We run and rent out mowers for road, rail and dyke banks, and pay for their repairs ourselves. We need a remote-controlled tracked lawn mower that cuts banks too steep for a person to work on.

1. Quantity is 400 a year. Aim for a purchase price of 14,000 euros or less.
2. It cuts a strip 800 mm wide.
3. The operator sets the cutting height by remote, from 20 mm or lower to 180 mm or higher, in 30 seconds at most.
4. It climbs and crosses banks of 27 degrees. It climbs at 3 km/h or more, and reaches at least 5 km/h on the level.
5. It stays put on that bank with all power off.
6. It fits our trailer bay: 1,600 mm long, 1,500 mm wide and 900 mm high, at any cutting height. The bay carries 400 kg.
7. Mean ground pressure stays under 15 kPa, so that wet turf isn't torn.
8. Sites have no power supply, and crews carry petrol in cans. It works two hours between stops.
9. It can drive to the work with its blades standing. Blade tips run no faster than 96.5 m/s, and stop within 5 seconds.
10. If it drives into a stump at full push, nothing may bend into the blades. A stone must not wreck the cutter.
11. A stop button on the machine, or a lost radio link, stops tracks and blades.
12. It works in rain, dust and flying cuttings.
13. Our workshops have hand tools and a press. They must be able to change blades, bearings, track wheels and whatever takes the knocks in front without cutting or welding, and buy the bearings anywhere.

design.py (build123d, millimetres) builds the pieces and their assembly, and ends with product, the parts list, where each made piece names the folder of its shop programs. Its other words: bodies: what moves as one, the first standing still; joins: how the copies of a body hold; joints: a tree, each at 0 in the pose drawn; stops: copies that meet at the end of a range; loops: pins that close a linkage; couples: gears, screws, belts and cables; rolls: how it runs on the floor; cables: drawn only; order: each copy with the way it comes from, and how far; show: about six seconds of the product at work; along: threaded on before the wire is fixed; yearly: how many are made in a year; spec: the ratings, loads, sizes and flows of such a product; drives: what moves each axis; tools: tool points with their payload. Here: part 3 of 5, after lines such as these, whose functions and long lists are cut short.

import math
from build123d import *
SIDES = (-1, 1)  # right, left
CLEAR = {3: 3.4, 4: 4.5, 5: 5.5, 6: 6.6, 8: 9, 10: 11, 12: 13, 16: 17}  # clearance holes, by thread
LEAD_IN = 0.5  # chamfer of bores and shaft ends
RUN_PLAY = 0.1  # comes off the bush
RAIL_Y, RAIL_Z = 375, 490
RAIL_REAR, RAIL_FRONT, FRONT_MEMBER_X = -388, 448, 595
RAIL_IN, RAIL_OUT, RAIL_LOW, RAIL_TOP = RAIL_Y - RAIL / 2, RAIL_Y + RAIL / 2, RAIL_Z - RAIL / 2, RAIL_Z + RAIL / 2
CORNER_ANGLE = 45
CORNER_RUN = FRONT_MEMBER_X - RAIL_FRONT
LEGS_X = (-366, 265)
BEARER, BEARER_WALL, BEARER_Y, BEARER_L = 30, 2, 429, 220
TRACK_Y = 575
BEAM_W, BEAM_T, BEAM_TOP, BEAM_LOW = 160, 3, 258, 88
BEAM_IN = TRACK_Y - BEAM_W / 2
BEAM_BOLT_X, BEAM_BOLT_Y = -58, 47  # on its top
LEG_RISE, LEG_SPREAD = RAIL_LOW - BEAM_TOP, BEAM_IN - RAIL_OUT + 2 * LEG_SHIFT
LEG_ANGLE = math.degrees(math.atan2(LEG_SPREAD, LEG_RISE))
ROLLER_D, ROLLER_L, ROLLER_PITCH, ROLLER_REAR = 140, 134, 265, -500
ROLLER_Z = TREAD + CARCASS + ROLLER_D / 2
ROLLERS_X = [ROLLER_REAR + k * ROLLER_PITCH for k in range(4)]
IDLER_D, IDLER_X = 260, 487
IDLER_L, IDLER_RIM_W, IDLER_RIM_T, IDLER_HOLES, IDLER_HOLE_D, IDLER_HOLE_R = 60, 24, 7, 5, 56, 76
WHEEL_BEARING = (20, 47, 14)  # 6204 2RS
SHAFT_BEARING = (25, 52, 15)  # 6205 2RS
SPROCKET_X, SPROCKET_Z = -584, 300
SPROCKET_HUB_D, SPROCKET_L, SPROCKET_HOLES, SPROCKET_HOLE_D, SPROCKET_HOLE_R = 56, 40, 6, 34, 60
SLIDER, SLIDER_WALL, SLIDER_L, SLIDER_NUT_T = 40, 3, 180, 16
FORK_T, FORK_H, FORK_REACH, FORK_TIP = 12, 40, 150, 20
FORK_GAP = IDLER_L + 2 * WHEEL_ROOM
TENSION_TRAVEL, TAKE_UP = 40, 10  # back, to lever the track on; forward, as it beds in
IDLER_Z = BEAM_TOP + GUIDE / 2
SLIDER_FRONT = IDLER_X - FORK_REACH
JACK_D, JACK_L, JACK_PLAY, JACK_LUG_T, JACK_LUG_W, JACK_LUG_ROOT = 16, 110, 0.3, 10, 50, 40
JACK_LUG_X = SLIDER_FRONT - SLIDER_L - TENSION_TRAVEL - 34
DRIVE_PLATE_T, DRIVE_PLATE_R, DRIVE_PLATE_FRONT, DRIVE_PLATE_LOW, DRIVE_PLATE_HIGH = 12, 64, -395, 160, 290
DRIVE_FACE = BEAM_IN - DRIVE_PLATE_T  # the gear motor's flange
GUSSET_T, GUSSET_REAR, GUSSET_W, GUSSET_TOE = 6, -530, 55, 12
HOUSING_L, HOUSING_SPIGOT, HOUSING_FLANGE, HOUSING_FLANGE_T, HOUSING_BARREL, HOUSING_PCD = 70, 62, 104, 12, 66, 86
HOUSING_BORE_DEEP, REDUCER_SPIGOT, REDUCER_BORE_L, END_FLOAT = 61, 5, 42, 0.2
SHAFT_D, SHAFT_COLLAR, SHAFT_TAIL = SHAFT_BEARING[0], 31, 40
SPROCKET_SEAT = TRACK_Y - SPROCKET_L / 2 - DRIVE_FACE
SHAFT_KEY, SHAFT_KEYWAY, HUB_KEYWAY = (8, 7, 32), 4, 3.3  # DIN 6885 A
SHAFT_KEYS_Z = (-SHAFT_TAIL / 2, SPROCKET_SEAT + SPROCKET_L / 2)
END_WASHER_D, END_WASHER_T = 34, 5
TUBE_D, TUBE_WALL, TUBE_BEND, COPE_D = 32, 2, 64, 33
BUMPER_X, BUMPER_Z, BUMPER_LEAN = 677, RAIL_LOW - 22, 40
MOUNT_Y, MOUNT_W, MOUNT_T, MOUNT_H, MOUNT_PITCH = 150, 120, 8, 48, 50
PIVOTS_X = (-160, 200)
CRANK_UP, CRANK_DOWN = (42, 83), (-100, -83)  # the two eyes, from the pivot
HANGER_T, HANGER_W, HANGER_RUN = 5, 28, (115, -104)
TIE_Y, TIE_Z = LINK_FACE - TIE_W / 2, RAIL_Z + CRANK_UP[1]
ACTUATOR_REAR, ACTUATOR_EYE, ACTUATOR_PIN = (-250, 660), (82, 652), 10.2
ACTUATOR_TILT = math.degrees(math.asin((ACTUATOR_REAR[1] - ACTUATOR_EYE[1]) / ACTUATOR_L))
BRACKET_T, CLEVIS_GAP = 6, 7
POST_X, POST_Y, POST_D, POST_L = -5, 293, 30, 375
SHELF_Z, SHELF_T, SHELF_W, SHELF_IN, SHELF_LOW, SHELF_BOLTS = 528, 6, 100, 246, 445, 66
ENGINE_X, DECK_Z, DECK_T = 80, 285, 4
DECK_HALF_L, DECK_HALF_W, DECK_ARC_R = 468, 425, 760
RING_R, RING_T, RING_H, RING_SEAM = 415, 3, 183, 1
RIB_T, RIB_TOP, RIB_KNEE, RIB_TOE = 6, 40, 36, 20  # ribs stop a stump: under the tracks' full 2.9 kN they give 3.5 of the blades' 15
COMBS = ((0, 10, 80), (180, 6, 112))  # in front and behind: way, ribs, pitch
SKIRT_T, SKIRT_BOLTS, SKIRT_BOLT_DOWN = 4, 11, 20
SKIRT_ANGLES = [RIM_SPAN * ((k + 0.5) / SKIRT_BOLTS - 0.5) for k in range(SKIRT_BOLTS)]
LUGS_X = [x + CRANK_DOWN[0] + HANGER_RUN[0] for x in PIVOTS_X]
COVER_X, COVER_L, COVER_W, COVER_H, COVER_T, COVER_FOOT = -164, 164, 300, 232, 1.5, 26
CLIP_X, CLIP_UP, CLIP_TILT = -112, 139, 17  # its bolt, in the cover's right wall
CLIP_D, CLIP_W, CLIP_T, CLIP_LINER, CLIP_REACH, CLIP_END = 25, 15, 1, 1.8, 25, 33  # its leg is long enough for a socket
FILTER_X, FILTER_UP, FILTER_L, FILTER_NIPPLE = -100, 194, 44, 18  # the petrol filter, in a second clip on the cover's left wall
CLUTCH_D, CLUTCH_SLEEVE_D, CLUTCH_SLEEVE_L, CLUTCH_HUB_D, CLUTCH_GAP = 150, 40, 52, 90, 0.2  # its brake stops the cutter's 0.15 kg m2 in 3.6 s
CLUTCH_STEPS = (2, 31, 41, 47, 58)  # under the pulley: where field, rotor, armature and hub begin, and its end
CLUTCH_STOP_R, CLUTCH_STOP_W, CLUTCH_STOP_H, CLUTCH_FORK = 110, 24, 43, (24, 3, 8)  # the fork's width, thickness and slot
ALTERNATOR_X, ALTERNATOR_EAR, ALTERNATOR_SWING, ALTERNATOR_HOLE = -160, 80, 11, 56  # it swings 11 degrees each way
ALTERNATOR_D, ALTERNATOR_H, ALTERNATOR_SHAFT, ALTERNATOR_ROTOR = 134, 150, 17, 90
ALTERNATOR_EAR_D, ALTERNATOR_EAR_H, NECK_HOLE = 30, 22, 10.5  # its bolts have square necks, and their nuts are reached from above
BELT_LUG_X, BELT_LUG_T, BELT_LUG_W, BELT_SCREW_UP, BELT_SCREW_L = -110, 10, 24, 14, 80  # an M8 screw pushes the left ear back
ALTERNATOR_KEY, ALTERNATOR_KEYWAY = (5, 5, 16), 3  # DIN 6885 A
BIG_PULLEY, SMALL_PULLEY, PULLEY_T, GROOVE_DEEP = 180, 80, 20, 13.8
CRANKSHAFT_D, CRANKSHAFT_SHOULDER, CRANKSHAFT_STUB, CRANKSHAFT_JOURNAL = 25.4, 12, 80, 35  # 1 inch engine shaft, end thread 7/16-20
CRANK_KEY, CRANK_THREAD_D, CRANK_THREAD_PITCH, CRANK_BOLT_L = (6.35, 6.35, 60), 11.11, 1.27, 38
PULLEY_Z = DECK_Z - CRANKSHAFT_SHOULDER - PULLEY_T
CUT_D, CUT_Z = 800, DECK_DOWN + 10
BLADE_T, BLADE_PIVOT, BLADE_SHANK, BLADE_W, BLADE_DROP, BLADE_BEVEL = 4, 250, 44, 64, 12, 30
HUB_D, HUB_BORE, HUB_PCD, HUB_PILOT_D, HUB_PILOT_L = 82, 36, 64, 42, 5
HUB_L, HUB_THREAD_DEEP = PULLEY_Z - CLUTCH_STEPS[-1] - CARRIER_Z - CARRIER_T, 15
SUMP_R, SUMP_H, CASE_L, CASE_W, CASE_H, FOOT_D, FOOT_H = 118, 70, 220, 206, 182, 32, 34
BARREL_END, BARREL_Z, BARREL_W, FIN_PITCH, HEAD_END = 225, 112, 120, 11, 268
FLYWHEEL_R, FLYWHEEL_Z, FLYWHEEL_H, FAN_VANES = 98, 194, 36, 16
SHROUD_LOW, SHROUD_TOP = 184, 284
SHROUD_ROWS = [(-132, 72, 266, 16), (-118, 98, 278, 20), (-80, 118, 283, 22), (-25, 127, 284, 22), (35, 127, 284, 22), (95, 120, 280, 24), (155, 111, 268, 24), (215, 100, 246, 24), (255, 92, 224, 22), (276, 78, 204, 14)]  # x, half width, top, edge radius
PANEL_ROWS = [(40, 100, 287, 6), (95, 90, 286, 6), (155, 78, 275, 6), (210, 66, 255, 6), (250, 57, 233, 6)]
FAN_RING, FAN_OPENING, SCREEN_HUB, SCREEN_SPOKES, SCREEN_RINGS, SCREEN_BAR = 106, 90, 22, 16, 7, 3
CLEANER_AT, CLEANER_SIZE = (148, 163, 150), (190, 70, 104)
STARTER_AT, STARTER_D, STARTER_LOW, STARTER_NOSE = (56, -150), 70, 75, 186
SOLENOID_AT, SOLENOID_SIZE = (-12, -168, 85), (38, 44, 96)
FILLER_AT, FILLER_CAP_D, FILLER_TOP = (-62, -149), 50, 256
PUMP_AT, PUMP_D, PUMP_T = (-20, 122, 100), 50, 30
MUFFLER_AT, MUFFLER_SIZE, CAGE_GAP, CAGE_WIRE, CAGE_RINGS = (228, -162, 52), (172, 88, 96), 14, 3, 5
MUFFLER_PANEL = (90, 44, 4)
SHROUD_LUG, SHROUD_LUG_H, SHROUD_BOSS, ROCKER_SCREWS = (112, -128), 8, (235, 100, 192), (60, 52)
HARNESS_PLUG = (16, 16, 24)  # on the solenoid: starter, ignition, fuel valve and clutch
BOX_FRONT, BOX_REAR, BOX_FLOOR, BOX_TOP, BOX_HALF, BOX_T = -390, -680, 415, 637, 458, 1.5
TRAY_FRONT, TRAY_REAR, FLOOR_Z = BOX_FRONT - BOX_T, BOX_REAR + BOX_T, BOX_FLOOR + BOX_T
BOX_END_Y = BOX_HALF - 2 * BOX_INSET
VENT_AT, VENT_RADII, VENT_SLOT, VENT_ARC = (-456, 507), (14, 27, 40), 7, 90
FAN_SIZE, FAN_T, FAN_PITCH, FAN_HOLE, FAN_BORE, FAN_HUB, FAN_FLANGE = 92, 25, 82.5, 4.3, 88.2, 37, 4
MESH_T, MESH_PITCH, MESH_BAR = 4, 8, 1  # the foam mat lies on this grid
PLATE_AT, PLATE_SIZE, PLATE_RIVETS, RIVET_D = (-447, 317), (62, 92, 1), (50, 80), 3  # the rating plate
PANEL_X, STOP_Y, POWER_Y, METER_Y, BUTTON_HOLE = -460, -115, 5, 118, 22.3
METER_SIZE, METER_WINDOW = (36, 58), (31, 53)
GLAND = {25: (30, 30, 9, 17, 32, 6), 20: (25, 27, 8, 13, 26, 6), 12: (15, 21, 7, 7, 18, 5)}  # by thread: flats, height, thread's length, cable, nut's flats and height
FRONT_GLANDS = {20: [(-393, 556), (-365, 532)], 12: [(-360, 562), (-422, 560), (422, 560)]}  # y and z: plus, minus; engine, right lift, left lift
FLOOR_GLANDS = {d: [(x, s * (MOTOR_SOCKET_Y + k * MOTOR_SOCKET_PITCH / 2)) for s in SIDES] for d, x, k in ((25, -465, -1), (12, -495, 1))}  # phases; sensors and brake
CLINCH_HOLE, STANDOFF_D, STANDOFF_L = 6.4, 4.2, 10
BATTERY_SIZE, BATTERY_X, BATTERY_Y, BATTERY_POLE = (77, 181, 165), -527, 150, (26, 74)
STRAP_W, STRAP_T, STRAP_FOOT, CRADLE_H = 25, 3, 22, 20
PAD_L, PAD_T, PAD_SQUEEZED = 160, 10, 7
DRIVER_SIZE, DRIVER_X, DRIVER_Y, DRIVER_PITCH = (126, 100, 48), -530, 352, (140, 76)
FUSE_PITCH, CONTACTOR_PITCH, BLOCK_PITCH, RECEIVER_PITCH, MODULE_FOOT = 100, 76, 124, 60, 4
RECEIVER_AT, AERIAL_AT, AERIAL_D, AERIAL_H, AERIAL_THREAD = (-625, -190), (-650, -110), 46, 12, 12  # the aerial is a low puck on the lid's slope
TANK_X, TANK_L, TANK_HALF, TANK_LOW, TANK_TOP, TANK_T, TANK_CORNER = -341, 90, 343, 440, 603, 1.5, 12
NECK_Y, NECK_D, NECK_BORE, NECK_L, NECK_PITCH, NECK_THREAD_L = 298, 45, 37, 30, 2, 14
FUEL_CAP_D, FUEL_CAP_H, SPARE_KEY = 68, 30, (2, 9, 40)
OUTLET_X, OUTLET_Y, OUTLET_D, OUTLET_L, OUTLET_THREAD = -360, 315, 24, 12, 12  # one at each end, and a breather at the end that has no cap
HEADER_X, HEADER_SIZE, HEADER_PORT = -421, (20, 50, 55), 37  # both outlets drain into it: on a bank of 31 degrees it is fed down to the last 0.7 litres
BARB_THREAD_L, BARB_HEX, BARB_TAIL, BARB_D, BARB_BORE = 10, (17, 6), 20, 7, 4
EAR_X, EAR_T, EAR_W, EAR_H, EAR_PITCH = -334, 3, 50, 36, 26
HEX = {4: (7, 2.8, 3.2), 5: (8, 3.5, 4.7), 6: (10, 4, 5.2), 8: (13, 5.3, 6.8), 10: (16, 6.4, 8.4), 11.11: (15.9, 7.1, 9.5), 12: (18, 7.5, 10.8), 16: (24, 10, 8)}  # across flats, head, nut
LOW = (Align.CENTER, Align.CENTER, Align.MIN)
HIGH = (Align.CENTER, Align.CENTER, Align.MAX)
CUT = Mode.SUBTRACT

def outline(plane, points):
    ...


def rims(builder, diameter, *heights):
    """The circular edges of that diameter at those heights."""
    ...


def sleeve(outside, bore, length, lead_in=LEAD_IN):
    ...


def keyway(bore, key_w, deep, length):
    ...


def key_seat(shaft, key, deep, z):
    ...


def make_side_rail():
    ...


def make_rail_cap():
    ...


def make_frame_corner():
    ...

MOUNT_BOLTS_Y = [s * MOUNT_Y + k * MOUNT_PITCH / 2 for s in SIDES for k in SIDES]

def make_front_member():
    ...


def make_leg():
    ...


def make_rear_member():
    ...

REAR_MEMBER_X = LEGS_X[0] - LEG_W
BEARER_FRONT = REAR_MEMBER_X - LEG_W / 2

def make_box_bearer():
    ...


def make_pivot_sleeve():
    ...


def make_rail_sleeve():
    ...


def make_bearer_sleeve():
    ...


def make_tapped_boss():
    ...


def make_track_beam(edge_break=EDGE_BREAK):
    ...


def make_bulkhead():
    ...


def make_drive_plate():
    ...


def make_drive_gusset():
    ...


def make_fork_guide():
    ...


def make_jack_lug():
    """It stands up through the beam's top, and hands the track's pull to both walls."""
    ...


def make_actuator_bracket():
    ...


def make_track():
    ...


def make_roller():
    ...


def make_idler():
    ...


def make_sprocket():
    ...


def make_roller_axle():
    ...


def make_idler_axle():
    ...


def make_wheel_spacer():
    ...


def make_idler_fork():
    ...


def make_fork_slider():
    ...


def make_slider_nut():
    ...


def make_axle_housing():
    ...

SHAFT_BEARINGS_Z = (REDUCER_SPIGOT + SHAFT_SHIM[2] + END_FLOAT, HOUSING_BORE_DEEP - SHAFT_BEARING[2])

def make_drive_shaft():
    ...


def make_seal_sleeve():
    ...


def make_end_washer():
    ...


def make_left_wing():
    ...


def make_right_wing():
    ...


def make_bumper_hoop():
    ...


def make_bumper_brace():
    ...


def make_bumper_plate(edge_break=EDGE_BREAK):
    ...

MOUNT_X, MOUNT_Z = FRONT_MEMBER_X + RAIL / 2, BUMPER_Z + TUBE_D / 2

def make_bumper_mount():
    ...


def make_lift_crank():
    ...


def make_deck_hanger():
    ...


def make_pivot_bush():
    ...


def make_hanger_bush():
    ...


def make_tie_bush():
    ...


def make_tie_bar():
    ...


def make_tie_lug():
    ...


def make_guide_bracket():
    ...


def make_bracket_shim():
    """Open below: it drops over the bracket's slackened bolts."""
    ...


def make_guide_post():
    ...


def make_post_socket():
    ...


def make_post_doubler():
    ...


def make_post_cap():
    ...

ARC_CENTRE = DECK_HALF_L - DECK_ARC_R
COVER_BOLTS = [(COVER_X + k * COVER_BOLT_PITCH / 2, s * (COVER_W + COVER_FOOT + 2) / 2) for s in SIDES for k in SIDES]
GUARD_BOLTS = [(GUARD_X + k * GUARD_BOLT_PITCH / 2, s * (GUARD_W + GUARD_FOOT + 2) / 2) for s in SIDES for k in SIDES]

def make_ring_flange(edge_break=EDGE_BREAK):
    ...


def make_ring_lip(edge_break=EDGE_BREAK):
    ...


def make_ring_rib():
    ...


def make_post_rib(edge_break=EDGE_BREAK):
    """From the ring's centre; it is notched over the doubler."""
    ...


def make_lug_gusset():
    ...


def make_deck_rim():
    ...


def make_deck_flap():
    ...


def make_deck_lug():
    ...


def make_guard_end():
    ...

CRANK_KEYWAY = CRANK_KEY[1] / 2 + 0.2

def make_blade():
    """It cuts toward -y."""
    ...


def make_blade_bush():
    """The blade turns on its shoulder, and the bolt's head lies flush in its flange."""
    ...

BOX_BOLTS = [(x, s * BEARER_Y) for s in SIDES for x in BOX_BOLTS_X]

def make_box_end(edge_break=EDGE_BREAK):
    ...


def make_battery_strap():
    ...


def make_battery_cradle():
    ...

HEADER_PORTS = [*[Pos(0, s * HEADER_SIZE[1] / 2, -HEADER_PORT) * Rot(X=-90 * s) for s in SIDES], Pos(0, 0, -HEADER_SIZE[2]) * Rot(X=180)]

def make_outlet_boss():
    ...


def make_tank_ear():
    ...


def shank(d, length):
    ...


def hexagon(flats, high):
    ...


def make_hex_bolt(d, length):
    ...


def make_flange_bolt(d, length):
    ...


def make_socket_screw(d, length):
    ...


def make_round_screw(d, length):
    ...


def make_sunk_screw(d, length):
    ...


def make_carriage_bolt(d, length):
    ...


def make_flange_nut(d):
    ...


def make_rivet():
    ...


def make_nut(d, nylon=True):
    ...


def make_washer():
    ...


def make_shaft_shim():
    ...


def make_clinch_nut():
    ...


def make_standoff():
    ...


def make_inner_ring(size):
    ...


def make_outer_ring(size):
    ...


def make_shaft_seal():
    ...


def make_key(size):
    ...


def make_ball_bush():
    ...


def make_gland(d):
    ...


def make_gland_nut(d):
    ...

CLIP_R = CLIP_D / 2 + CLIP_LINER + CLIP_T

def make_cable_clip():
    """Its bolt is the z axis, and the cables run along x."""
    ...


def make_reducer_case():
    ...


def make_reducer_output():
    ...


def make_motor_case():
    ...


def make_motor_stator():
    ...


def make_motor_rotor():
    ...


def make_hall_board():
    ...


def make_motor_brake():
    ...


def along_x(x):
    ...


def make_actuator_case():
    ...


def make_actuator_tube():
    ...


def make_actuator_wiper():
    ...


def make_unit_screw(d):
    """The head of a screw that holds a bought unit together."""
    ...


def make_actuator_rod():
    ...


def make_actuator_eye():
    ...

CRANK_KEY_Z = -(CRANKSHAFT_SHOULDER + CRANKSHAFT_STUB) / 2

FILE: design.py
def make_crankshaft():
    with BuildPart() as shaft:
        with Locations((0, 0, -CRANKSHAFT_STUB)):
            Cylinder(CRANKSHAFT_D / 2 - 0.02, CRANKSHAFT_STUB, align=LOW)
            chamfer(shaft.edges().sort_by(Axis.Z)[0], 2 * LEAD_IN)
            Cylinder(CRANK_THREAD_D / 2, CRANK_BOLT_L, align=LOW, mode=CUT)
        with Locations((0, 0, -CRANKSHAFT_SHOULDER)):
            Cylinder(CRANKSHAFT_JOURNAL / 2, FLYWHEEL_Z + CRANKSHAFT_SHOULDER, align=LOW)
        add(key_seat(CRANKSHAFT_D, CRANK_KEY, CRANK_KEY[1] / 2, CRANK_KEY_Z), mode=CUT)
        with Locations((0, 0, CASE_H + 0.2)):
            Cylinder(CRANKSHAFT_JOURNAL / 2 + 10, FLYWHEEL_Z - CASE_H, align=LOW)
        with Locations((0, 0, FLYWHEEL_Z)):
            Cylinder(FLYWHEEL_R, FLYWHEEL_H, align=LOW)
            with PolarLocations(FLYWHEEL_R - 24, FAN_VANES):
                Box(44, 3, SHROUD_TOP - FLYWHEEL_Z - 16, align=LOW)
    return shaft.part


def cowl(rows):
    with BuildPart() as part:
        for x, half, top, edge in rows:
            with BuildSketch(Plane.YZ.offset(x)) as row:
                with Locations((0, SHROUD_LOW - 10)):
                    Rectangle(2 * half, top - SHROUD_LOW + 10, align=(Align.CENTER, Align.MIN))
                fillet(row.vertices().group_by(Axis.Y)[-1], edge)
        loft()
        split(bisect_by=Plane.XY.offset(SHROUD_LOW))
    return part.part


SCREEN_Z = SHROUD_TOP + 5


def make_engine_shroud():
    with BuildPart() as shroud:
        add(cowl(SHROUD_ROWS))
        add(cowl(PANEL_ROWS))
        with Locations((0, 0, SCREEN_Z)):
            Cone(FAN_RING + 12, FAN_RING + 3, 22, align=HIGH)
        with BuildPart() as hood:  # over the starter's pinion
            with Locations((*STARTER_AT, STARTER_NOSE + 36)):
                Cylinder(STARTER_D / 2, 44, align=LOW)
            chamfer(hood.edges().sort_by(Axis.Z)[-1], 26, 18)
            with Locations((*STARTER_AT, STARTER_NOSE + 36)):
                Box(STARTER_D - 40, 50, 43, align=(Align.CENTER, Align.MIN, Align.MIN))
        with BuildSketch(Plane.XY.offset(SHROUD_LOW)):
            SlotCenterPoint((SHROUD_LUG[0], SHROUD_LUG[1] + 8), SHROUD_LUG, 22)
        extrude(amount=SHROUD_LUG_H)
        with Locations(Pos(SHROUD_BOSS[0], 0, SHROUD_BOSS[2]) * Rot(X=90)):
            Cylinder(7, 2 * SHROUD_BOSS[1])
        with Locations((0, 0, SHROUD_LOW)):
            Cylinder(FLYWHEEL_R + 5, SHROUD_TOP - SHROUD_LOW - 10, align=LOW, mode=CUT)
        Hole(FAN_OPENING)
        with Locations((*STARTER_AT, STARTER_NOSE + 36)):
            Cylinder(STARTER_D / 2 + 2.5, 60, align=HIGH, mode=CUT)
    return shroud.part


def make_fan_ring():
    with BuildPart() as ring:
        with Locations((0, 0, SCREEN_Z)):
            add(sleeve(2 * FAN_RING, 2 * FAN_OPENING + 2, 5, 0))
        chamfer(ring.faces().sort_by(Axis.Z)[-1].edges(), 2.5)
    return ring.part


def make_fan_screen():
    with BuildPart() as screen:
        with BuildSketch(Plane.XY.offset(SCREEN_Z)):
            for k in range(SCREEN_RINGS + 1):
                r = FAN_OPENING + 1 - k * (FAN_OPENING - SCREEN_HUB) / (SCREEN_RINGS + 1)
                Circle(r)
                Circle(r - SCREEN_BAR, mode=CUT)
            Circle(SCREEN_HUB)
            with PolarLocations(FAN_OPENING / 2, SCREEN_SPOKES):
                Rectangle(FAN_OPENING - 2, SCREEN_BAR)
        extrude(amount=SCREEN_BAR)
        with Locations((0, 0, SCREEN_Z + SCREEN_BAR)):
            Cylinder(SCREEN_HUB, SCREEN_BAR, align=LOW)
            with PolarLocations(FAN_OPENING / 2, SCREEN_SPOKES):
                Box(FAN_OPENING - 2, SCREEN_BAR, SCREEN_BAR - 1, align=LOW)
    return screen.part


def make_air_cleaner():
    length, wide, high = CLEANER_SIZE
    with BuildPart() as cleaner:
        with BuildSketch(Plane(CLEANER_AT)):
            RectangleRounded(length - 6, wide - 6, 14)
        extrude(amount=high - 24)
        with BuildSketch(Plane(CLEANER_AT).offset(high - 24)):
            RectangleRounded(length, wide, 16)
        extrude(amount=24)
        fillet(cleaner.faces().sort_by(Axis.Z)[-1].edges(), 6)
        with BuildSketch(Plane(CLEANER_AT).offset(high)):
            SlotOverall(length - 50, wide - 30)
        extrude(amount=4)
        with Locations(Plane(CLEANER_AT).offset(high + 4)):
            with GridLocations(length - 94, 0, 2, 1):
                Cylinder(10, 3, align=LOW)
                Box(26, 5, 9, rotation=(0, 0, 40), align=LOW)  # wing nuts
    return cleaner.part


def make_starter_motor():
    with BuildPart() as starter:
        with Locations((*STARTER_AT, STARTER_LOW)):
            Cylinder(STARTER_D / 2, STARTER_NOSE - STARTER_LOW, align=LOW)
            Cylinder(STARTER_D / 2 + 2, 10, align=LOW)
    return starter.part


def make_starter_nose():
    with BuildPart() as nose:
        with Locations((*STARTER_AT, STARTER_NOSE)):
            Cylinder(STARTER_D / 2 - 1, 36, align=LOW)
            Cylinder(STARTER_D / 2 + 2, 9, align=LOW)
    return nose.part


def make_starter_solenoid():
    with BuildPart() as solenoid:
        with Locations(SOLENOID_AT):
            Box(*SOLENOID_SIZE, align=LOW)
        fillet(solenoid.edges().filter_by(Axis.Z), 6)
        with Locations((SOLENOID_AT[0], SOLENOID_AT[1], SOLENOID_AT[2] + 50)):
            Box(24, -SOLENOID_AT[1] - CASE_W / 2, 20, align=(Align.CENTER, Align.MIN, Align.MIN))
    return solenoid.part


SOLENOID_REAR = SOLENOID_AT[0] - SOLENOID_SIZE[0] / 2
HARNESS_AT = (SOLENOID_REAR - HARNESS_PLUG[0] / 2, SOLENOID_AT[1] - 8, 162)


def make_harness_plug():
    with BuildPart() as plug:
        with Locations(HARNESS_AT):
            Box(*HARNESS_PLUG)
        fillet(plug.edges().filter_by(Axis.X), 2)
    return plug.part


def make_terminal_boot():
    with BuildPart() as boot:
        with Locations(SOLENOID_AT):
            Cylinder(12, 26, align=HIGH)
        fillet(boot.edges().sort_by(Axis.Z)[0], 8)
    return boot.part


def make_oil_cap():
    with BuildPart() as cap:
        with Locations((*FILLER_AT, FILLER_TOP)):
            Cylinder(FILLER_CAP_D / 2, 18, align=HIGH)
            fillet(cap.edges().sort_by(Axis.Z)[-1], 4)
            with PolarLocations(FILLER_CAP_D / 2 + 2, 10):
                Cylinder(4, 18, align=HIGH, mode=CUT)
    return cap.part


def make_fuel_pump():
    """The crankcase's pulses work it: it lifts the petrol when the deck stands higher than the tank."""
    with BuildPart() as pump:
        with Locations(Pos(PUMP_AT[0], CASE_W / 2, PUMP_AT[2]) * Rot(X=-90)):
            Cylinder(PUMP_D / 2, PUMP_T, align=LOW)
        with Locations(Pos(*PUMP_AT) * Rot(Y=90)):
            Cylinder(7 / 2, 2 * PUMP_D)  # both nipples
    return pump.part

def make_muffler():
    with BuildPart() as muffler:
        with Locations(MUFFLER_AT):
            Box(*MUFFLER_SIZE, align=LOW)
        fillet(muffler.edges(), 12)
        with BuildSketch(Plane(MUFFLER_AT).offset(MUFFLER_SIZE[2] - 20)):
            RectangleRounded(MUFFLER_SIZE[0] + 6, MUFFLER_SIZE[1] + 6, 15)
        extrude(amount=2)  # seam of the two shells
        with BuildSketch(Plane(MUFFLER_AT).offset(MUFFLER_SIZE[2])):
            RectangleRounded(*MUFFLER_PANEL[:2], 10)
        extrude(amount=MUFFLER_PANEL[2], taper=40)
        with Locations(Pos(MUFFLER_AT[0], MUFFLER_AT[1], MUFFLER_AT[2] + 32) * Rot(Y=90) * Pos(0, 0, MUFFLER_SIZE[0] / 2 - 20)):
            Cylinder(10, 28, align=LOW)
            Cylinder(8, 28, align=LOW, mode=CUT)  # outlet
    return muffler.part


def make_muffler_cage():
    length, wide, high = MUFFLER_SIZE[0] + 2 * CAGE_GAP, MUFFLER_SIZE[1] + 2 * CAGE_GAP, MUFFLER_SIZE[2] + CAGE_GAP
    with BuildPart() as cage:
        with BuildSketch(*[Plane(MUFFLER_AT).offset(high - k * high / (CAGE_RINGS - 0.6)) for k in range(CAGE_RINGS)]):
            RectangleRounded(length, wide, 16)
            RectangleRounded(length - 2 * CAGE_WIRE, wide - 2 * CAGE_WIRE, 16 - CAGE_WIRE, mode=CUT)
        extrude(amount=CAGE_WIRE)
        with Locations(Plane(MUFFLER_AT).offset(high)):
            with GridLocations(0, wide / 5, 1, 4):
                Box(length - CAGE_WIRE, CAGE_WIRE, CAGE_WIRE, align=LOW)
            Box(CAGE_WIRE, wide - CAGE_WIRE, CAGE_WIRE, align=LOW)
            with GridLocations(length / 2 + 20, 0, 2, 1):
                Box(CAGE_WIRE, wide - CAGE_WIRE, CAGE_WIRE, align=LOW)
                Box(CAGE_WIRE, wide / 5, CAGE_GAP, align=HIGH)  # feet on the muffler
                with GridLocations(0, wide - CAGE_WIRE, 1, 2):
                    Box(CAGE_WIRE, CAGE_WIRE, high - 8, align=HIGH)
        with Locations(Pos(MUFFLER_AT[0] - 30, 0, BARREL_Z) * Rot(X=90)):
            Cylinder(17, -MUFFLER_AT[1], align=LOW, mode=CUT)
    return cage.part


ALTERNATOR_POLES = [(30, y, ALTERNATOR_H + 14) for y in (-30, 0)]


def make_alternator_case():
    with BuildPart() as case:
        Cylinder(ALTERNATOR_D / 2, ALTERNATOR_H, align=LOW)
        fillet(case.edges().sort_by(Axis.Z)[-1], 14)
        with BuildSketch():
            SlotCenterToCenter(2 * ALTERNATOR_EAR, ALTERNATOR_EAR_D, rotation=90)
        extrude(amount=ALTERNATOR_EAR_H)
        with Locations((0, 0, 36), (0, 0, ALTERNATOR_H - 44)):
            with PolarLocations(ALTERNATOR_D / 2, 12):
                Box(12, 12, 24, align=LOW, mode=CUT)  # cooling slots
        with Locations(*ALTERNATOR_POLES):
            Cylinder(4, 14, align=HIGH)
        with Locations((0, 0, 30)):
            Cylinder(ALTERNATOR_ROTOR / 2 + 0.5, ALTERNATOR_H - 70, align=LOW, mode=CUT)
        Cylinder(ALTERNATOR_SHAFT / 2 + 3.05, ALTERNATOR_H - 20, align=LOW, mode=CUT)
        with Locations(Rot(X=180)):
            with GridLocations(0, 2 * ALTERNATOR_EAR, 1, 2):
                CounterBoreHole(NECK_HOLE / 2, 15 / 2, 3)
    return case.part


ALTERNATOR_KEY_Z = -CRANKSHAFT_SHOULDER - PULLEY_T / 2


def make_alternator_rotor():
    end = -CRANKSHAFT_SHOULDER - PULLEY_T + 0.5
    with BuildPart() as rotor:
        with Locations((0, 0, -CRANKSHAFT_SHOULDER)):
            Cylinder(ALTERNATOR_SHAFT / 2 + 3, ALTERNATOR_H - 10, align=LOW)
        with Locations((0, 0, 30.2)):
            Cylinder(ALTERNATOR_ROTOR / 2, ALTERNATOR_H - 70.4, align=LOW)
        with Locations((0, 0, end)):
            Cylinder(ALTERNATOR_SHAFT / 2 - 0.02, PULLEY_T, align=LOW)
            Cylinder(8 / 2, 22, align=LOW, mode=CUT)
        add(key_seat(ALTERNATOR_SHAFT, ALTERNATOR_KEY, ALTERNATOR_KEYWAY, ALTERNATOR_KEY_Z), mode=CUT)
    return rotor.part


# Bought: blade clutch and brake, from the pulley's underside. It is drawn engaged


def make_clutch_field():
    top, bottom = CLUTCH_STEPS[:2]
    wide, thick, slot = CLUTCH_FORK
    with BuildPart() as field:
        with Locations((0, 0, -top)):
            Cylinder(CLUTCH_D / 2 - 2, bottom - top - CLUTCH_GAP, align=HIGH)
            Box(CLUTCH_STOP_R + CLUTCH_STOP_W / 2, wide, thick, align=(Align.MAX, Align.CENTER, Align.MAX))
        with Locations((-CLUTCH_STOP_R, 0)):
            Box(CLUTCH_STOP_W + 2 * thick, slot, 2 * bottom, mode=CUT)  # the fork that keeps it from turning
        Hole(CLUTCH_SLEEVE_D / 2 + CLUTCH_GAP / 4)
    return field.part


def make_clutch_rotor():
    with BuildPart() as rotor:
        Cylinder(CLUTCH_SLEEVE_D / 2, CLUTCH_SLEEVE_L, align=HIGH)
        Cylinder(CLUTCH_SLEEVE_D / 2 + 4, CLUTCH_STEPS[0] - CLUTCH_GAP, align=HIGH)  # the collar over the field's bearing
        with Locations((0, 0, -CLUTCH_STEPS[1])):
            Cylinder(CLUTCH_D / 2, CLUTCH_STEPS[2] - CLUTCH_STEPS[1], align=HIGH)
        Hole(CRANKSHAFT_D / 2)
        chamfer(rims(rotor, CRANKSHAFT_D, 0), LEAD_IN)
        with Locations((0, 0, -CLUTCH_SLEEVE_L)):
            add(keyway(CRANKSHAFT_D, CRANK_KEY[0], CRANK_KEYWAY, CLUTCH_SLEEVE_L), mode=CUT)
    return rotor.part


def make_clutch_output():
    top, hub, end = CLUTCH_STEPS[2:]
    with BuildPart() as output:
        with Locations((0, 0, -top)):
            Cylinder(CLUTCH_D / 2, hub - top, align=HIGH)
            Cylinder(CLUTCH_HUB_D / 2, end - top, align=HIGH)
        with Locations(Pos(0, 0, -end) * Rot(X=180)):
            CounterBoreHole(CLUTCH_SLEEVE_D / 2, (HUB_PILOT_D + RUN_PLAY) / 2, end - CLUTCH_SLEEVE_L)
            with PolarLocations(HUB_PCD / 2, 4, 45):
                Hole(8 / 2, HUB_THREAD_DEEP)
    return output.part


# Bought: electrics and tank fittings, each from the face that it is mounted on


def make_battery_pad():
    with BuildPart() as pad:
        Box(STRAP_W, PAD_L, PAD_T, align=HIGH)  # as sold: the strap squeezes it onto the battery
    return pad.part


def make_battery():
    with BuildPart() as battery:
        Box(*BATTERY_SIZE, align=LOW)
        fillet(battery.edges().filter_by(Axis.Z, reverse=True), 2.5)
        with Locations(*[(BATTERY_POLE[0], s * BATTERY_POLE[1], BATTERY_SIZE[2]) for s in SIDES]):
            Cylinder(6, 5, align=LOW)
    return battery.part


DRIVER_ROW, DRIVER_STEP, STUD_H = 48, 26, 10
DRIVER_STUDS = [(DRIVER_ROW, s * DRIVER_STEP) for s in SIDES] + [(-DRIVER_ROW, k * DRIVER_STEP) for k in (-1, 0, 1)]  # plus, minus; sockets for motor, sensors and signals


def make_motor_driver():
    with BuildPart() as driver:
        Box(*DRIVER_SIZE, align=LOW)
        with Locations((0, 0, DRIVER_SIZE[2])):
            with GridLocations(0, 10, 1, 9):
                Box(DRIVER_SIZE[0] - 54, 6, 28, mode=CUT)  # fins
        with BuildSketch():
            RectangleRounded(DRIVER_PITCH[0] + 14, DRIVER_SIZE[1], 4)
        extrude(amount=MODULE_FOOT)
        with Locations(*[(x, y, DRIVER_SIZE[2]) for x, y in DRIVER_STUDS]):
            Cylinder(8, STUD_H, align=LOW)
        with GridLocations(*DRIVER_PITCH, 2, 2):
            Hole(CLEAR[5] / 2)
    return driver.part


def module(size, pitch, studs):
    """A cased module with two feet along y and studs on its top."""
    with BuildPart() as part:
        Box(*size, align=LOW)
        fillet(part.edges().filter_by(Axis.Z), 5)
        with BuildSketch():
            SlotCenterToCenter(pitch, 16, rotation=90)
        extrude(amount=MODULE_FOOT)
        with Locations(*[(x, y, size[2]) for x, y in studs]):
            Cylinder(4, STUD_H, align=LOW)
        with GridLocations(0, pitch, 1, 2):
            Hole(CLEAR[5] / 2)
    return part.part


FUSE_SIZE, FUSE_STUDS = (34, 84, 30), [(0, -30), (0, 30), (-8, 0)]  # out at 150 A, in, out at 15 A
CONTACTOR_SIZE, CONTACTOR_STUDS = (56, 58, 62), [(10, -17), (10, 17), (-16, -12), (-16, 12)]
BLOCK_SIZE, BLOCK_STUDS = (56, 106, 24), [(x, y) for x in (-15, 15) for y in (-40, -20, 0, 20, 40)]
RECEIVER_SIZE, RECEIVER_STUDS = (32, 44, 16), [(0, 12), (0, -12)]


def make_main_fuse():
    return module(FUSE_SIZE, FUSE_PITCH, FUSE_STUDS)


def make_contactor():
    return module(CONTACTOR_SIZE, CONTACTOR_PITCH, CONTACTOR_STUDS)


def make_distribution_block():
    return module(BLOCK_SIZE, BLOCK_PITCH, BLOCK_STUDS)


def make_receiver():
    return module(RECEIVER_SIZE, RECEIVER_PITCH, RECEIVER_STUDS)


AERIAL_STUB = 10


def make_aerial():
    with BuildPart() as aerial:
        Cylinder(AERIAL_D / 2, AERIAL_H, align=LOW)
        fillet(aerial.edges().sort_by(Axis.Z)[-1], 0.8 * AERIAL_H)
        Cylinder(AERIAL_THREAD / 2, AERIAL_STUB, align=HIGH)
    return aerial.part


def make_aerial_nut():
    with BuildPart() as nut:
        add(hexagon(15, 3))
        Hole(AERIAL_THREAD / 2)
    return nut.part


def make_rating_plate():
    with BuildPart() as plate:
        with BuildSketch():
            RectangleRounded(*PLATE_SIZE[:2], 3)
        extrude(amount=PLATE_SIZE[2])
        with GridLocations(*PLATE_RIVETS, 2, 2):
            Hole((RIVET_D + RUN_PLAY) / 2)
    return plate.part


def make_fan_filter():
    bars = int(FAN_BORE // MESH_PITCH)
    with BuildPart() as mesh:
        with BuildSketch():
            RectangleRounded(FAN_SIZE, FAN_SIZE, 4)
            Circle(FAN_BORE / 2, mode=CUT)
        extrude(amount=MESH_T)
        for turn in (0, 90):
            with Locations(Rot(Z=turn)):
                with GridLocations(MESH_PITCH, 0, bars - 1, 1):
                    Box(MESH_BAR, FAN_BORE, MESH_BAR, align=LOW)
        with GridLocations(FAN_PITCH, FAN_PITCH, 2, 2):
            Hole(FAN_HOLE / 2)
    return mesh.part


def make_fan_frame():
    with BuildPart() as frame:
        with BuildSketch(Plane.XY, Plane.XY.offset(FAN_T - FAN_FLANGE)):
            RectangleRounded(FAN_SIZE, FAN_SIZE, 4)
        extrude(amount=FAN_FLANGE)
        Cylinder(FAN_SIZE / 2 - 0.2, FAN_T, align=LOW)
        Hole(FAN_BORE / 2)
        Cylinder(FAN_HUB / 2, 3, align=LOW)
        with PolarLocations(0, 2, angular_range=180):
            Box(FAN_BORE + 1, 4, 3, align=LOW)
        with GridLocations(FAN_PITCH, FAN_PITCH, 2, 2):
            Hole(FAN_HOLE / 2)
    return frame.part


def make_fan_rotor():
    with BuildPart() as rotor:
        with Locations((0, 0, 3)):
            Cylinder(FAN_HUB / 2, FAN_T - 4, align=LOW)
        with Locations((0, 0, FAN_T / 2 + 1)):
            with PolarLocations(FAN_BORE / 4 + 6, 7):
                Box(FAN_BORE / 2 - 16, 22, 1.2, rotation=(40, 0, 0))
    return rotor.part


BUTTON_D, BUTTON_NUT_D, BUTTON_NUT_H, STOP_DEEP, POWER_DEEP, METER_DEEP = 22, 29, 6, 47, 37, 22


def make_stop_body():
    with BuildPart() as body:
        Cylinder(29.5 / 2, 11, align=LOW)
        fillet(body.edges().sort_by(Axis.Z)[-1], 1.2)
        Cylinder(BUTTON_D / 2, 13, align=HIGH)
    return body.part


def make_stop_head():
    with BuildPart() as head:
        with Locations((0, 0, 39)):
            Cylinder(40 / 2, 19, align=HIGH)
            fillet(head.edges().sort_by(Axis.Z)[-1], 6)
            Cylinder(18 / 2, 28, align=HIGH)
    return head.part


def make_stop_contacts():
    with BuildPart() as contacts:
        with Locations((0, 0, -13)):
            Box(29.5, 29.5, 6, align=HIGH)
            with GridLocations(10, 0, 2, 1):
                Box(9.7, 38, STOP_DEEP - 13, align=HIGH)
    return contacts.part


def make_button_nut():
    return sleeve(BUTTON_NUT_D, BUTTON_D, BUTTON_NUT_H, 0)


def make_power_body():
    with BuildPart() as body:
        Cylinder(30 / 2, 8, align=LOW)
        chamfer(body.edges().sort_by(Axis.Z)[-1], 1.5)
        Cylinder(BUTTON_D / 2, 16, align=HIGH)
        Cylinder(BUTTON_D / 2 - 1, POWER_DEEP, align=HIGH)
    return body.part


def make_power_head():
    with BuildPart() as head:
        with Locations((0, 0, 8)):
            Cylinder(24 / 2, 6, align=LOW)
        fillet(head.edges().sort_by(Axis.Z)[-1], 2)
    return head.part


def make_voltmeter():
    with BuildPart() as meter:
        Box(*METER_SIZE, 2, align=LOW)
        Box(METER_WINDOW[0] - 0.4, METER_WINDOW[1] - 0.4, METER_DEEP, align=HIGH)
        with Locations((0, 0, 2)):
            Box(METER_SIZE[0] - 10, METER_SIZE[1] - 10, 1, mode=CUT)
        for s in SIDES:  # spring catches
            y = s * (METER_WINDOW[1] / 2 - 0.2)
            extrude(outline(Plane.YZ, [(y, -BOX_T), (y + s * 0.7, -BOX_T), (y, -BOX_T - 6)]), amount=5, both=True)
    return meter.part


def make_fuel_cap():
    with BuildPart() as cap:
        with Locations((0, 0, -NECK_THREAD_L + 2)):
            Cylinder(FUEL_CAP_D / 2, FUEL_CAP_H, align=LOW)
        fillet(cap.edges().sort_by(Axis.Z)[-1], 5)
        Cylinder(NECK_D / 2, NECK_THREAD_L, align=HIGH, mode=CUT)
        with PolarLocations(FUEL_CAP_D / 2 + 4, 12):
            Cylinder(6, FUEL_CAP_H - 10, mode=CUT)
        with Locations((0, 0, 2), (0, 0, 6)):
            add(sleeve(FUEL_CAP_D + 2, FUEL_CAP_D - 3, 1.5, 0), mode=CUT)
    return cap.part


def make_cap_key():
    with BuildPart() as key:
        with Locations((0, 0, FUEL_CAP_H - NECK_THREAD_L + 2)):
            Cylinder(13, 4, align=LOW)
            Box(2.5, 8, 16, align=LOW)
            with Locations(Pos(0, 0, 26) * Rot(Y=90)):
                Cylinder(12, 5)
            with Locations((0, 0, 16)):
                Box(FUEL_CAP_D / 2 + 3, 1.5, 1.5, align=(Align.MIN, Align.CENTER, Align.MAX))  # the ring, and the spare key on it
            with Locations((FUEL_CAP_D / 2 + 3, 0, 16)):
                Box(*SPARE_KEY, align=HIGH)
    return key.part


def make_hose_barb():
    with BuildPart() as barb:
        add([hexagon(*BARB_HEX), shank(OUTLET_THREAD, BARB_THREAD_L)])
        Cylinder(BARB_D / 2, BARB_HEX[1] + BARB_TAIL, align=LOW)
        Hole(BARB_BORE / 2)
    return barb.part


def make_tank_breather():
    with BuildPart() as breather:
        Cylinder(BARB_HEX[0] / 2 - 0.5, 2.5 * BARB_HEX[1], align=LOW)
        fillet(breather.edges().sort_by(Axis.Z)[-1], 4)
        add([hexagon(*BARB_HEX), shank(OUTLET_THREAD, BARB_THREAD_L)])
        Cylinder(BARB_BORE / 2, 2 * BARB_THREAD_L, mode=CUT)
        with Locations(Pos(0, 0, 1.5 * BARB_HEX[1]) * Rot(X=90)):
            Hole(1)
    return breather.part


def make_fuel_filter():
    with BuildPart() as body:
        with along_x(0):
            Cylinder(CLIP_D / 2, FILTER_L)
            fillet(body.edges().filter_by(GeomType.CIRCLE), 6)
            Cylinder(BARB_D / 2, FILTER_L + 2 * FILTER_NIPPLE)
    return body.part


TAP_L, TAP_NIPPLE = 34, 30


def make_fuel_tap():
    with BuildPart() as tap:
        Cylinder(OUTLET_THREAD / 2, OUTLET_L - 2, align=LOW)
        with Locations((0, 0, -8)):
            add(hexagon(17, 8))
        Cylinder(16 / 2, TAP_L, align=HIGH)
        with Locations(Pos(0, 0, 10 - TAP_L) * Rot(Y=90)):
            Cylinder(7 / 2, TAP_NIPPLE, align=LOW)
            Cylinder(4 / 2, TAP_NIPPLE, align=LOW, mode=CUT)
        with Locations((0, 0, OUTLET_L)):
            Cylinder(6 / 2, OUTLET_L + TAP_L - 6, align=HIGH, mode=CUT)
        with Locations((-7, 0, 10 - TAP_L)):
            Box(10, 4, 20, align=(Align.MAX, Align.CENTER, Align.CENTER))  # lever
    return tap.part


# Where the copies lie. The right side comes first.


def outward(s, x, y, z):
    """At that place on side s, with z pointing outboard."""
    return Pos(x, s * y, z) * Rot(X=-90 * s)


def inward(s, x, y, z):
    return Pos(x, s * y, z) * Rot(X=90 * s)


def upright(s, x, y, z, t):
    """For a plate, t thick, that is drawn as seen from the right; y is its inboard face."""
    return Pos(x, s * (y + t / 2) + t / 2, z) * Rot(X=90)


def below(x, y, z):
    return Pos(x, y, z) * Rot(X=180)


def both_ends(wheels, reach):
    return [w * Rot(X=turn) * Pos(0, 0, reach) for w in wheels for turn in (0, 180)]


def round_about(centre, pcd):
    return [centre * Rot(Z=45 + 90 * k) * Pos(pcd / 2, 0) for k in range(4)]


def in_seat(shaft, deep, z):
    return Plane((shaft / 2 - deep, 0, z), x_dir=(0, 0, 1), z_dir=(1, 0, 0)).location


HALF_TURN = {-1: 180, 1: 0}  # of a piece that is drawn for the left side
ROLLERS = [outward(s, x, TRACK_Y, ROLLER_Z) for s in SIDES for x in ROLLERS_X]
IDLERS = [outward(s, IDLER_X, TRACK_Y, IDLER_Z) for s in SIDES]
WHEEL_SEATS = both_ends(ROLLERS, ROLLER_L / 2 - WHEEL_BEARING[2]) + both_ends(IDLERS, IDLER_L / 2 - WHEEL_BEARING[2])
DRIVES = [outward(s, SPROCKET_X, DRIVE_FACE, SPROCKET_Z) for s in SIDES]
SHAFT_SEATS = [d * Pos(0, 0, z) for d in DRIVES for z in SHAFT_BEARINGS_Z]
JACKS = [Pos(JACK_LUG_X, s * TRACK_Y, IDLER_Z) * Plane.YZ.location for s in SIDES]
BUMPER = Pos(BUMPER_X, 0, BUMPER_Z) * Rot(Y=-BUMPER_LEAN) * Plane.YZ.location
CRANKS = [(s, x) for s in SIDES for x in PIVOTS_X]
LOW_EYE_Z = RAIL_Z + CRANK_DOWN[1]
HANGER_PINS = [(s, x + CRANK_DOWN[0] + k * HANGER_RUN[0], LOW_EYE_Z + k * HANGER_RUN[1]) for s, x in CRANKS for k in (0, 1)]
TIE_PINS = [(s, x + CRANK_UP[0], TIE_Z) for s, x in CRANKS]
ACTUATORS = [Pos(ACTUATOR_REAR[0], s * TIE_Y, ACTUATOR_REAR[1]) * Rot(Y=ACTUATOR_TILT) * Rot(X=HALF_TURN[-s]) for s in SIDES]
SHELVES = [Pos(POST_X, s * POST_Y, SHELF_Z) * Rot(Z=HALF_TURN[s]) for s in SIDES]
SHELF_PINS = [(s, POST_X + k * SHELF_BOLTS / 2) for s in SIDES for k in SIDES]
DECK_LOW = DECK_Z - DECK_T
ENGINE, ALTERNATOR = Pos(ENGINE_X, 0, DECK_Z), Pos(ALTERNATOR_X, 0, DECK_Z)
RIMS = [Pos(ENGINE_X, 0, DECK_LOW) * Rot(Z=turn) * Pos(ARC_CENTRE, 0) for turn in (0, 180)]
BLADES = [Pos(ENGINE_X, 0, CUT_Z + BLADE_DROP) * Rot(Z=turn) * Pos(BLADE_PIVOT, 0) for turn in (0, 180)]
RIBS = [
    Pos(ENGINE_X, 0, DECK_LOW) * Rot(Z=way) * upright(1, math.sqrt((RING_R + RING_T) ** 2 - (abs(y) - RIB_T / 2) ** 2), y - RIB_T / 2, 0, RIB_T)
    for way, count, pitch in COMBS for y in [(k - (count - 1) / 2) * pitch for k in range(count)]
]
LUG_GUSSET_Y = math.sqrt((RING_R + RING_T) ** 2 - (LUGS_X[1] - ENGINE_X - RIB_T / 2) ** 2)
CLUTCH, HUB_WASHER_Z = Pos(ENGINE_X, 0, PULLEY_Z), PULLEY_Z - CLUTCH_SLEEVE_L - END_WASHER_T
BELT_LUG = Pos(BELT_LUG_X, ALTERNATOR_EAR, DECK_Z + BELT_SCREW_UP) * Plane.YZ.location
ENGINE_SCREWS = [
    Pos(*SHROUD_LUG, SHROUD_LOW + SHROUD_LUG_H), *[outward(s, *SHROUD_BOSS) for s in SIDES],
    *[Pos(HEAD_END, i * ROCKER_SCREWS[0] / 2, BARREL_Z + k * ROCKER_SCREWS[1] / 2) * Rot(Y=90) for i in SIDES for k in SIDES],
    *[inward(1, MUFFLER_AT[0] + k * MUFFLER_SIZE[0] / 6, MUFFLER_AT[1] - MUFFLER_SIZE[1] / 2, BARREL_Z) for k in SIDES],
]
VENTS = [inward(s, VENT_AT[0], BOX_END_Y - BOX_T, VENT_AT[1]) for s in SIDES]
FANS = [VENTS[0] * Pos(0, 0, MESH_T), VENTS[1] * below(0, 0, MESH_T + FAN_T)]  # the right one blows out, the left one in
FAN_CORNERS = [(i * FAN_PITCH / 2, k * FAN_PITCH / 2) for i in SIDES for k in SIDES]
GLANDS = {d: [Pos(TRAY_FRONT, y, z) * Rot(Y=90) for y, z in FRONT_GLANDS.get(d, [])] + [below(x, y, BOX_FLOOR) for x, y in FLOOR_GLANDS.get(d, [])] for d in GLAND}
CLIP = Pos(CLIP_X, -COVER_W / 2, DECK_Z + CLIP_UP) * Rot(Y=CLIP_TILT) * Rot(X=90)
CLIPS = [CLIP, Pos(CLIP_X, COVER_W / 2, DECK_Z + FILTER_UP) * Rot(Z=180) * Rot(X=90)]
FILTER = Pos(FILTER_X, COVER_W / 2 + CLIP_R, DECK_Z + FILTER_UP + CLIP_REACH)
SKIRT_PINS = [place * Rot(Z=a) * Pos(DECK_ARC_R, 0, -SKIRT_BOLT_DOWN) * Rot(Y=90) for place in RIMS for a in SKIRT_ANGLES]
TANK_BOLTS = [(EAR_X + k * EAR_PITCH / 2, s * RAIL_Y) for s in SIDES for k in SIDES]
STOP, POWER, METER = (Pos(PANEL_X, y, BOX_TOP) for y in (STOP_Y, POWER_Y, METER_Y))
BOARD_Z = BOX_FLOOR + STANDOFF_L
NECK_TOP = Pos(TANK_X, NECK_Y, TANK_TOP + NECK_L)
OUTLETS = [*[below(OUTLET_X, s * OUTLET_Y, TANK_LOW - OUTLET_L) for s in SIDES], Pos(TANK_X, -OUTLET_Y, TANK_TOP + OUTLET_L)]  # the bosses' faces
HEADER = Pos(HEADER_X, 0, BOX_FLOOR - BEARER)
BARBS, TAP = [*OUTLETS[:2], *[HEADER * port for port in HEADER_PORTS[:2]]], HEADER * Pos(0, 0, -HEADER_SIZE[2]) * Rot(Z=90)

if __name__ == "__main__":
    side_rail, frame_corner, front_member, leg, rear_member, box_bearer = make_side_rail(), make_frame_corner(), make_front_member(), make_leg(), make_rear_member(), make_box_bearer()
    pivot_sleeve, rail_sleeve, bearer_sleeve, tapped_boss, bulkhead = make_pivot_sleeve(), make_rail_sleeve(), make_bearer_sleeve(), make_tapped_boss(), make_bulkhead()
    track_beam, drive_plate, drive_gusset, fork_guide, jack_lug, actuator_bracket = make_track_beam(), make_drive_plate(), make_drive_gusset(), make_fork_guide(), make_jack_lug(), make_actuator_bracket()
    track, roller, idler, sprocket, roller_axle, idler_axle, wheel_spacer = make_track(), make_roller(), make_idler(), make_sprocket(), make_roller_axle(), make_idler_axle(), make_wheel_spacer()
    wheel_inner, wheel_outer, shaft_inner, shaft_outer = make_inner_ring(WHEEL_BEARING), make_outer_ring(WHEEL_BEARING), make_inner_ring(SHAFT_BEARING), make_outer_ring(SHAFT_BEARING)
    idler_fork, fork_slider, slider_nut = make_idler_fork(), make_fork_slider(), make_slider_nut()
    axle_housing, drive_shaft, seal_sleeve, end_washer, shaft_seal, shaft_key = make_axle_housing(), make_drive_shaft(), make_seal_sleeve(), make_end_washer(), make_shaft_seal(), make_key(SHAFT_KEY)
    reducer_case, reducer_output, motor_case, motor_stator, motor_rotor, hall_board, motor_brake = make_reducer_case(), make_reducer_output(), make_motor_case(), make_motor_stator(), make_motor_rotor(), make_hall_board(), make_motor_brake()
    bumper_mount, lift_crank, deck_hanger, tie_bar, tie_lug = make_bumper_mount(), make_lift_crank(), make_deck_hanger(), make_tie_bar(), make_tie_lug()
    pivot_bush, hanger_bush, tie_bush, blade_bush = make_pivot_bush(), make_hanger_bush(), make_tie_bush(), make_blade_bush()
    actuator_case, actuator_tube, actuator_wiper, actuator_rod, actuator_eye = make_actuator_case(), make_actuator_tube(), make_actuator_wiper(), make_actuator_rod(), make_actuator_eye()
    guide_bracket, ball_bush, guide_post, post_socket, post_cap = make_guide_bracket(), make_ball_bush(), make_guide_post(), make_post_socket(), make_post_cap()
    bracket_shim, post_doubler, deck_rim, deck_lug, blade = make_bracket_shim(), make_post_doubler(), make_deck_rim(), make_deck_lug(), make_blade()
    rail_cap, post_rib, lug_gusset, deck_flap = make_rail_cap(), make_post_rib(), make_lug_gusset(), make_deck_flap()
    box_end, battery, battery_strap, motor_driver, fan_frame, fan_rotor, battery_pad = make_box_end(), make_battery(), make_battery_strap(), make_motor_driver(), make_fan_frame(), make_fan_rotor(), make_battery_pad()
    large_gland, small_gland, large_gland_nut, small_gland_nut = make_gland(20), make_gland(12), make_gland_nut(20), make_gland_nut(12)
    motor_gland, motor_gland_nut, fan_filter, cable_clip, outlet_boss, hose_barb, rivet = make_gland(25), make_gland_nut(25), make_fan_filter(), make_cable_clip(), make_outlet_boss(), make_hose_barb(), make_rivet()
    ring_flange, ring_lip, ring_rib, guard_end, shaft_shim, unit_screw = make_ring_flange(), make_ring_lip(), make_ring_rib(), make_guard_end(), make_shaft_shim(), make_unit_screw(5)
    carrier_bolt, carriage_bolt, flange_nut, blade_nut, nut_m6 = make_flange_bolt(8, 90), make_carriage_bolt(10, 40), make_flange_nut(10), make_flange_nut(12), make_nut(6)
    battery_cradle, clinch_nut, standoff, button_nut, tank_ear, washer = make_battery_cradle(), make_clinch_nut(), make_standoff(), make_button_nut(), make_tank_ear(), make_washer()
    flange_m5, flange_m6, flange_m8, flange_m10 = make_flange_bolt(5, 16), make_flange_bolt(6, 12), make_flange_bolt(8, 20), make_flange_bolt(10, 25)
    bumper_bolt, box_bolt, jack_screw, pivot_bolt, blade_bolt = make_flange_bolt(8, 60), make_flange_bolt(8, 45), make_hex_bolt(JACK_D, JACK_L), make_hex_bolt(12, 90), make_sunk_screw(12, 40)
    rear_pin, rod_pin, hanger_bolt, tie_bolt, shelf_bolt = make_hex_bolt(10, 55), make_hex_bolt(10, 45), make_round_screw(10, 25), make_round_screw(10, 40), make_round_screw(8, 70)
    housing_screw, bush_screw, cap_screw = make_socket_screw(8, 35), make_socket_screw(6, 10), make_socket_screw(10, 20)
    pan_m3, pan_m5, fan_screw = make_round_screw(3, 6), make_round_screw(5, 10), make_round_screw(4, 16)
    nut_m4, nut_m5, nut_m8, nut_m10, nut_m12, jam_nut = make_nut(4), make_nut(5), make_nut(8), make_nut(10), make_nut(12), make_nut(JACK_D, False)
    assembly = Compound(children=[
        *[Pos(0, s * RAIL_Y, RAIL_Z) * Rot(X=HALF_TURN[-s]) * side_rail for s in SIDES],  # Side rail
        *[Pos(RAIL_REAR, s * RAIL_Y, RAIL_Z) * Plane.YZ.location * rail_cap for s in SIDES],  # Rail cap
        *[Pos(FRONT_MEMBER_X - CORNER_RUN / 2, s * (RAIL_Y - CORNER_RUN / 2), RAIL_Z) * Rot(Z=90 + s * CORNER_ANGLE) * frame_corner for s in SIDES],  # Frame corner
        Pos(FRONT_MEMBER_X, 0, RAIL_Z) * Rot(Z=90) * front_member,  # Front member-1
        *[Pos(x, s * (RAIL_OUT + BEAM_IN) / 2, BEAM_TOP + LEG_RISE / 2) * Rot(Z=HALF_TURN[s]) * Rot(X=LEG_ANGLE) * leg for s in SIDES for x in LEGS_X],  # Leg
        Pos(REAR_MEMBER_X, 0, BOX_FLOOR - BEARER / 2) * Rot(X=90) * rear_member,  # Rear member-1
        *[Pos(BEARER_FRONT, s * BEARER_Y, BOX_FLOOR - BEARER / 2) * box_bearer for s in SIDES],  # Box bearer
        *[outward(s, x, RAIL_IN, RAIL_Z) * pivot_sleeve for s, x in CRANKS],  # Pivot sleeve

        *[place * rail_sleeve for place in [*[outward(s, x, RAIL_IN, RAIL_Z) for s, x in SHELF_PINS], *[Pos(MOUNT_X, y, RAIL_Z) * Rot(Y=-90) for y in MOUNT_BOLTS_Y]]],  # Rail sleeve
        *[below(x, y, BOX_FLOOR) * bearer_sleeve for x, y in BOX_BOLTS],  # Bearer sleeve
        *[place * tapped_boss for place in [*[below(x, y, RAIL_TOP) for x, y in TANK_BOLTS], *[below(x, y, DECK_Z) for x, y in COVER_BOLTS], *[Pos(x, y, DECK_LOW) for x, y in GUARD_BOLTS]]],  # Tapped boss
        *[Pos(0, s * TRACK_Y, BEAM_TOP) * track_beam for s in SIDES],  # Track beam
        *[Pos(BEAM_BOLT_X, s * (TRACK_Y + BEAM_BOLT_Y), BEAM_TOP) * flange_m10 for s in SIDES],  # Beam bolt
        *[below(BEAM_BOLT_X, s * (TRACK_Y + BEAM_BOLT_Y), BEAM_TOP - BEAM_T) * nut_m10 for s in SIDES],  # Beam nut
        *[Pos(x - BEAM_T / 2, s * TRACK_Y, BEAM_TOP - BEAM_T) * Plane.YZ.location * bulkhead for s in SIDES for x in LEGS_X],  # Bulkhead
        *[upright(s, SPROCKET_X, DRIVE_FACE, SPROCKET_Z, DRIVE_PLATE_T) * drive_plate for s in SIDES],  # Drive plate
        *[Pos(GUSSET_REAR, s * BEAM_IN, BEAM_TOP + GUSSET_T / 2) * Rot(X=HALF_TURN[s]) * drive_gusset for s in SIDES],  # Drive gusset
        *[Pos(SLIDER_FRONT - TENSION_TRAVEL, s * TRACK_Y, IDLER_Z) * fork_guide for s in SIDES],  # Fork guide
        *[place * jack_lug for place in JACKS],  # Jack lug
        *[upright(s, ACTUATOR_REAR[0], RAIL_OUT, ACTUATOR_REAR[1], BRACKET_T) * actuator_bracket for s in SIDES],  # Actuator bracket
        *[Pos(0, s * TRACK_Y, 0) * Rot(X=90) * track for s in SIDES],  # Track
        *[place * roller for place in ROLLERS],  # Roller
        *[place * roller_axle for place in ROLLERS],  # Roller axle
        *[place * idler for place in IDLERS],  # Idler
        *[place * idler_axle for place in IDLERS],  # Idler axle
        *[place * wheel_inner for place in WHEEL_SEATS],  # Wheel bearing inner
        *[place * wheel_outer for place in WHEEL_SEATS],  # Wheel bearing outer
        *[place * wheel_spacer for place in both_ends(ROLLERS, ROLLER_L / 2) + both_ends(IDLERS, IDLER_L / 2)],  # Wheel spacer
        *[place * flange_m10 for place in both_ends(ROLLERS, BEAM_W / 2) + both_ends(IDLERS, FORK_GAP / 2 + FORK_T)],  # Axle bolt
        *[Pos(IDLER_X, s * TRACK_Y, IDLER_Z) * idler_fork for s in SIDES],  # Idler fork
        *[Pos(SLIDER_FRONT, s * TRACK_Y, IDLER_Z) * fork_slider for s in SIDES],  # Fork slider
        *[place * Pos(0, 0, SLIDER_FRONT - SLIDER_L - JACK_LUG_X) * slider_nut for place in JACKS],  # Slider nut
        *[place * below(0, 0, -JACK_PLAY) * jack_screw for place in JACKS],  # Jack screw
        *[place * Pos(0, 0, JACK_LUG_T + k * HEX[JACK_D][2]) * jam_nut for place in JACKS for k in (0, 1)],  # Jam nut
        *[place * axle_housing for place in DRIVES],  # Axle housing
        *[place * drive_shaft for place in DRIVES],  # Drive shaft
        *[place * shaft_inner for place in SHAFT_SEATS],  # Shaft bearing inner
        *[place * shaft_outer for place in SHAFT_SEATS],  # Shaft bearing outer
        *[place * below(0, 0, HOUSING_L) * shaft_seal for place in DRIVES],  # Shaft seal
        *[place * Pos(0, 0, REDUCER_SPIGOT) * shaft_shim for place in DRIVES],  # Shaft shim
        *[place * Pos(0, 0, HOUSING_BORE_DEEP) * seal_sleeve for place in DRIVES],  # Seal sleeve
        *[place * in_seat(SHAFT_D, SHAFT_KEYWAY, z) * shaft_key for place in DRIVES for z in SHAFT_KEYS_Z],  # Shaft key
        *[place * Pos(0, 0, SPROCKET_SEAT + SPROCKET_L / 2) * sprocket for place in DRIVES],  # Sprocket
        *[place * end_washer for place in [*[d * Pos(0, 0, SPROCKET_SEAT + SPROCKET_L) for d in DRIVES], Pos(ENGINE_X, 0, HUB_WASHER_Z), below(ALTERNATOR_X, 0, PULLEY_Z)]],  # End washer
        *[place * Pos(0, 0, SPROCKET_SEAT + SPROCKET_L + END_WASHER_T) * flange_m10 for place in DRIVES],  # Sprocket bolt
        *[place * housing_screw for d in DRIVES for place in round_about(d * Pos(0, 0, DRIVE_PLATE_T + HOUSING_FLANGE_T), HOUSING_PCD)],  # Housing screw
        *[place * reducer_case for place in DRIVES],  # Reducer case
        *[place * reducer_output for place in DRIVES],  # Reducer output
        *[place * motor_case for place in DRIVES],  # Motor case
        *[place * motor_stator for place in DRIVES],  # Motor stator
        *[place * motor_rotor for place in DRIVES],  # Motor rotor
        *[place * hall_board for place in DRIVES],  # Hall sensors
        *[place * motor_brake for place in DRIVES],  # Motor brake
        BUMPER * make_right_wing(),  # Right wing-1
        BUMPER * make_left_wing(),  # Left wing-1
        BUMPER * make_bumper_hoop(),  # Bumper hoop-1
        BUMPER * make_bumper_brace(),  # Bumper brace-1
        BUMPER * Pos(0, 0, TUBE_D / 2) * make_bumper_plate(),  # Bumper plate-1
        *[Pos(MOUNT_X, s * MOUNT_Y, MOUNT_Z) * bumper_mount for s in SIDES],  # Bumper mount
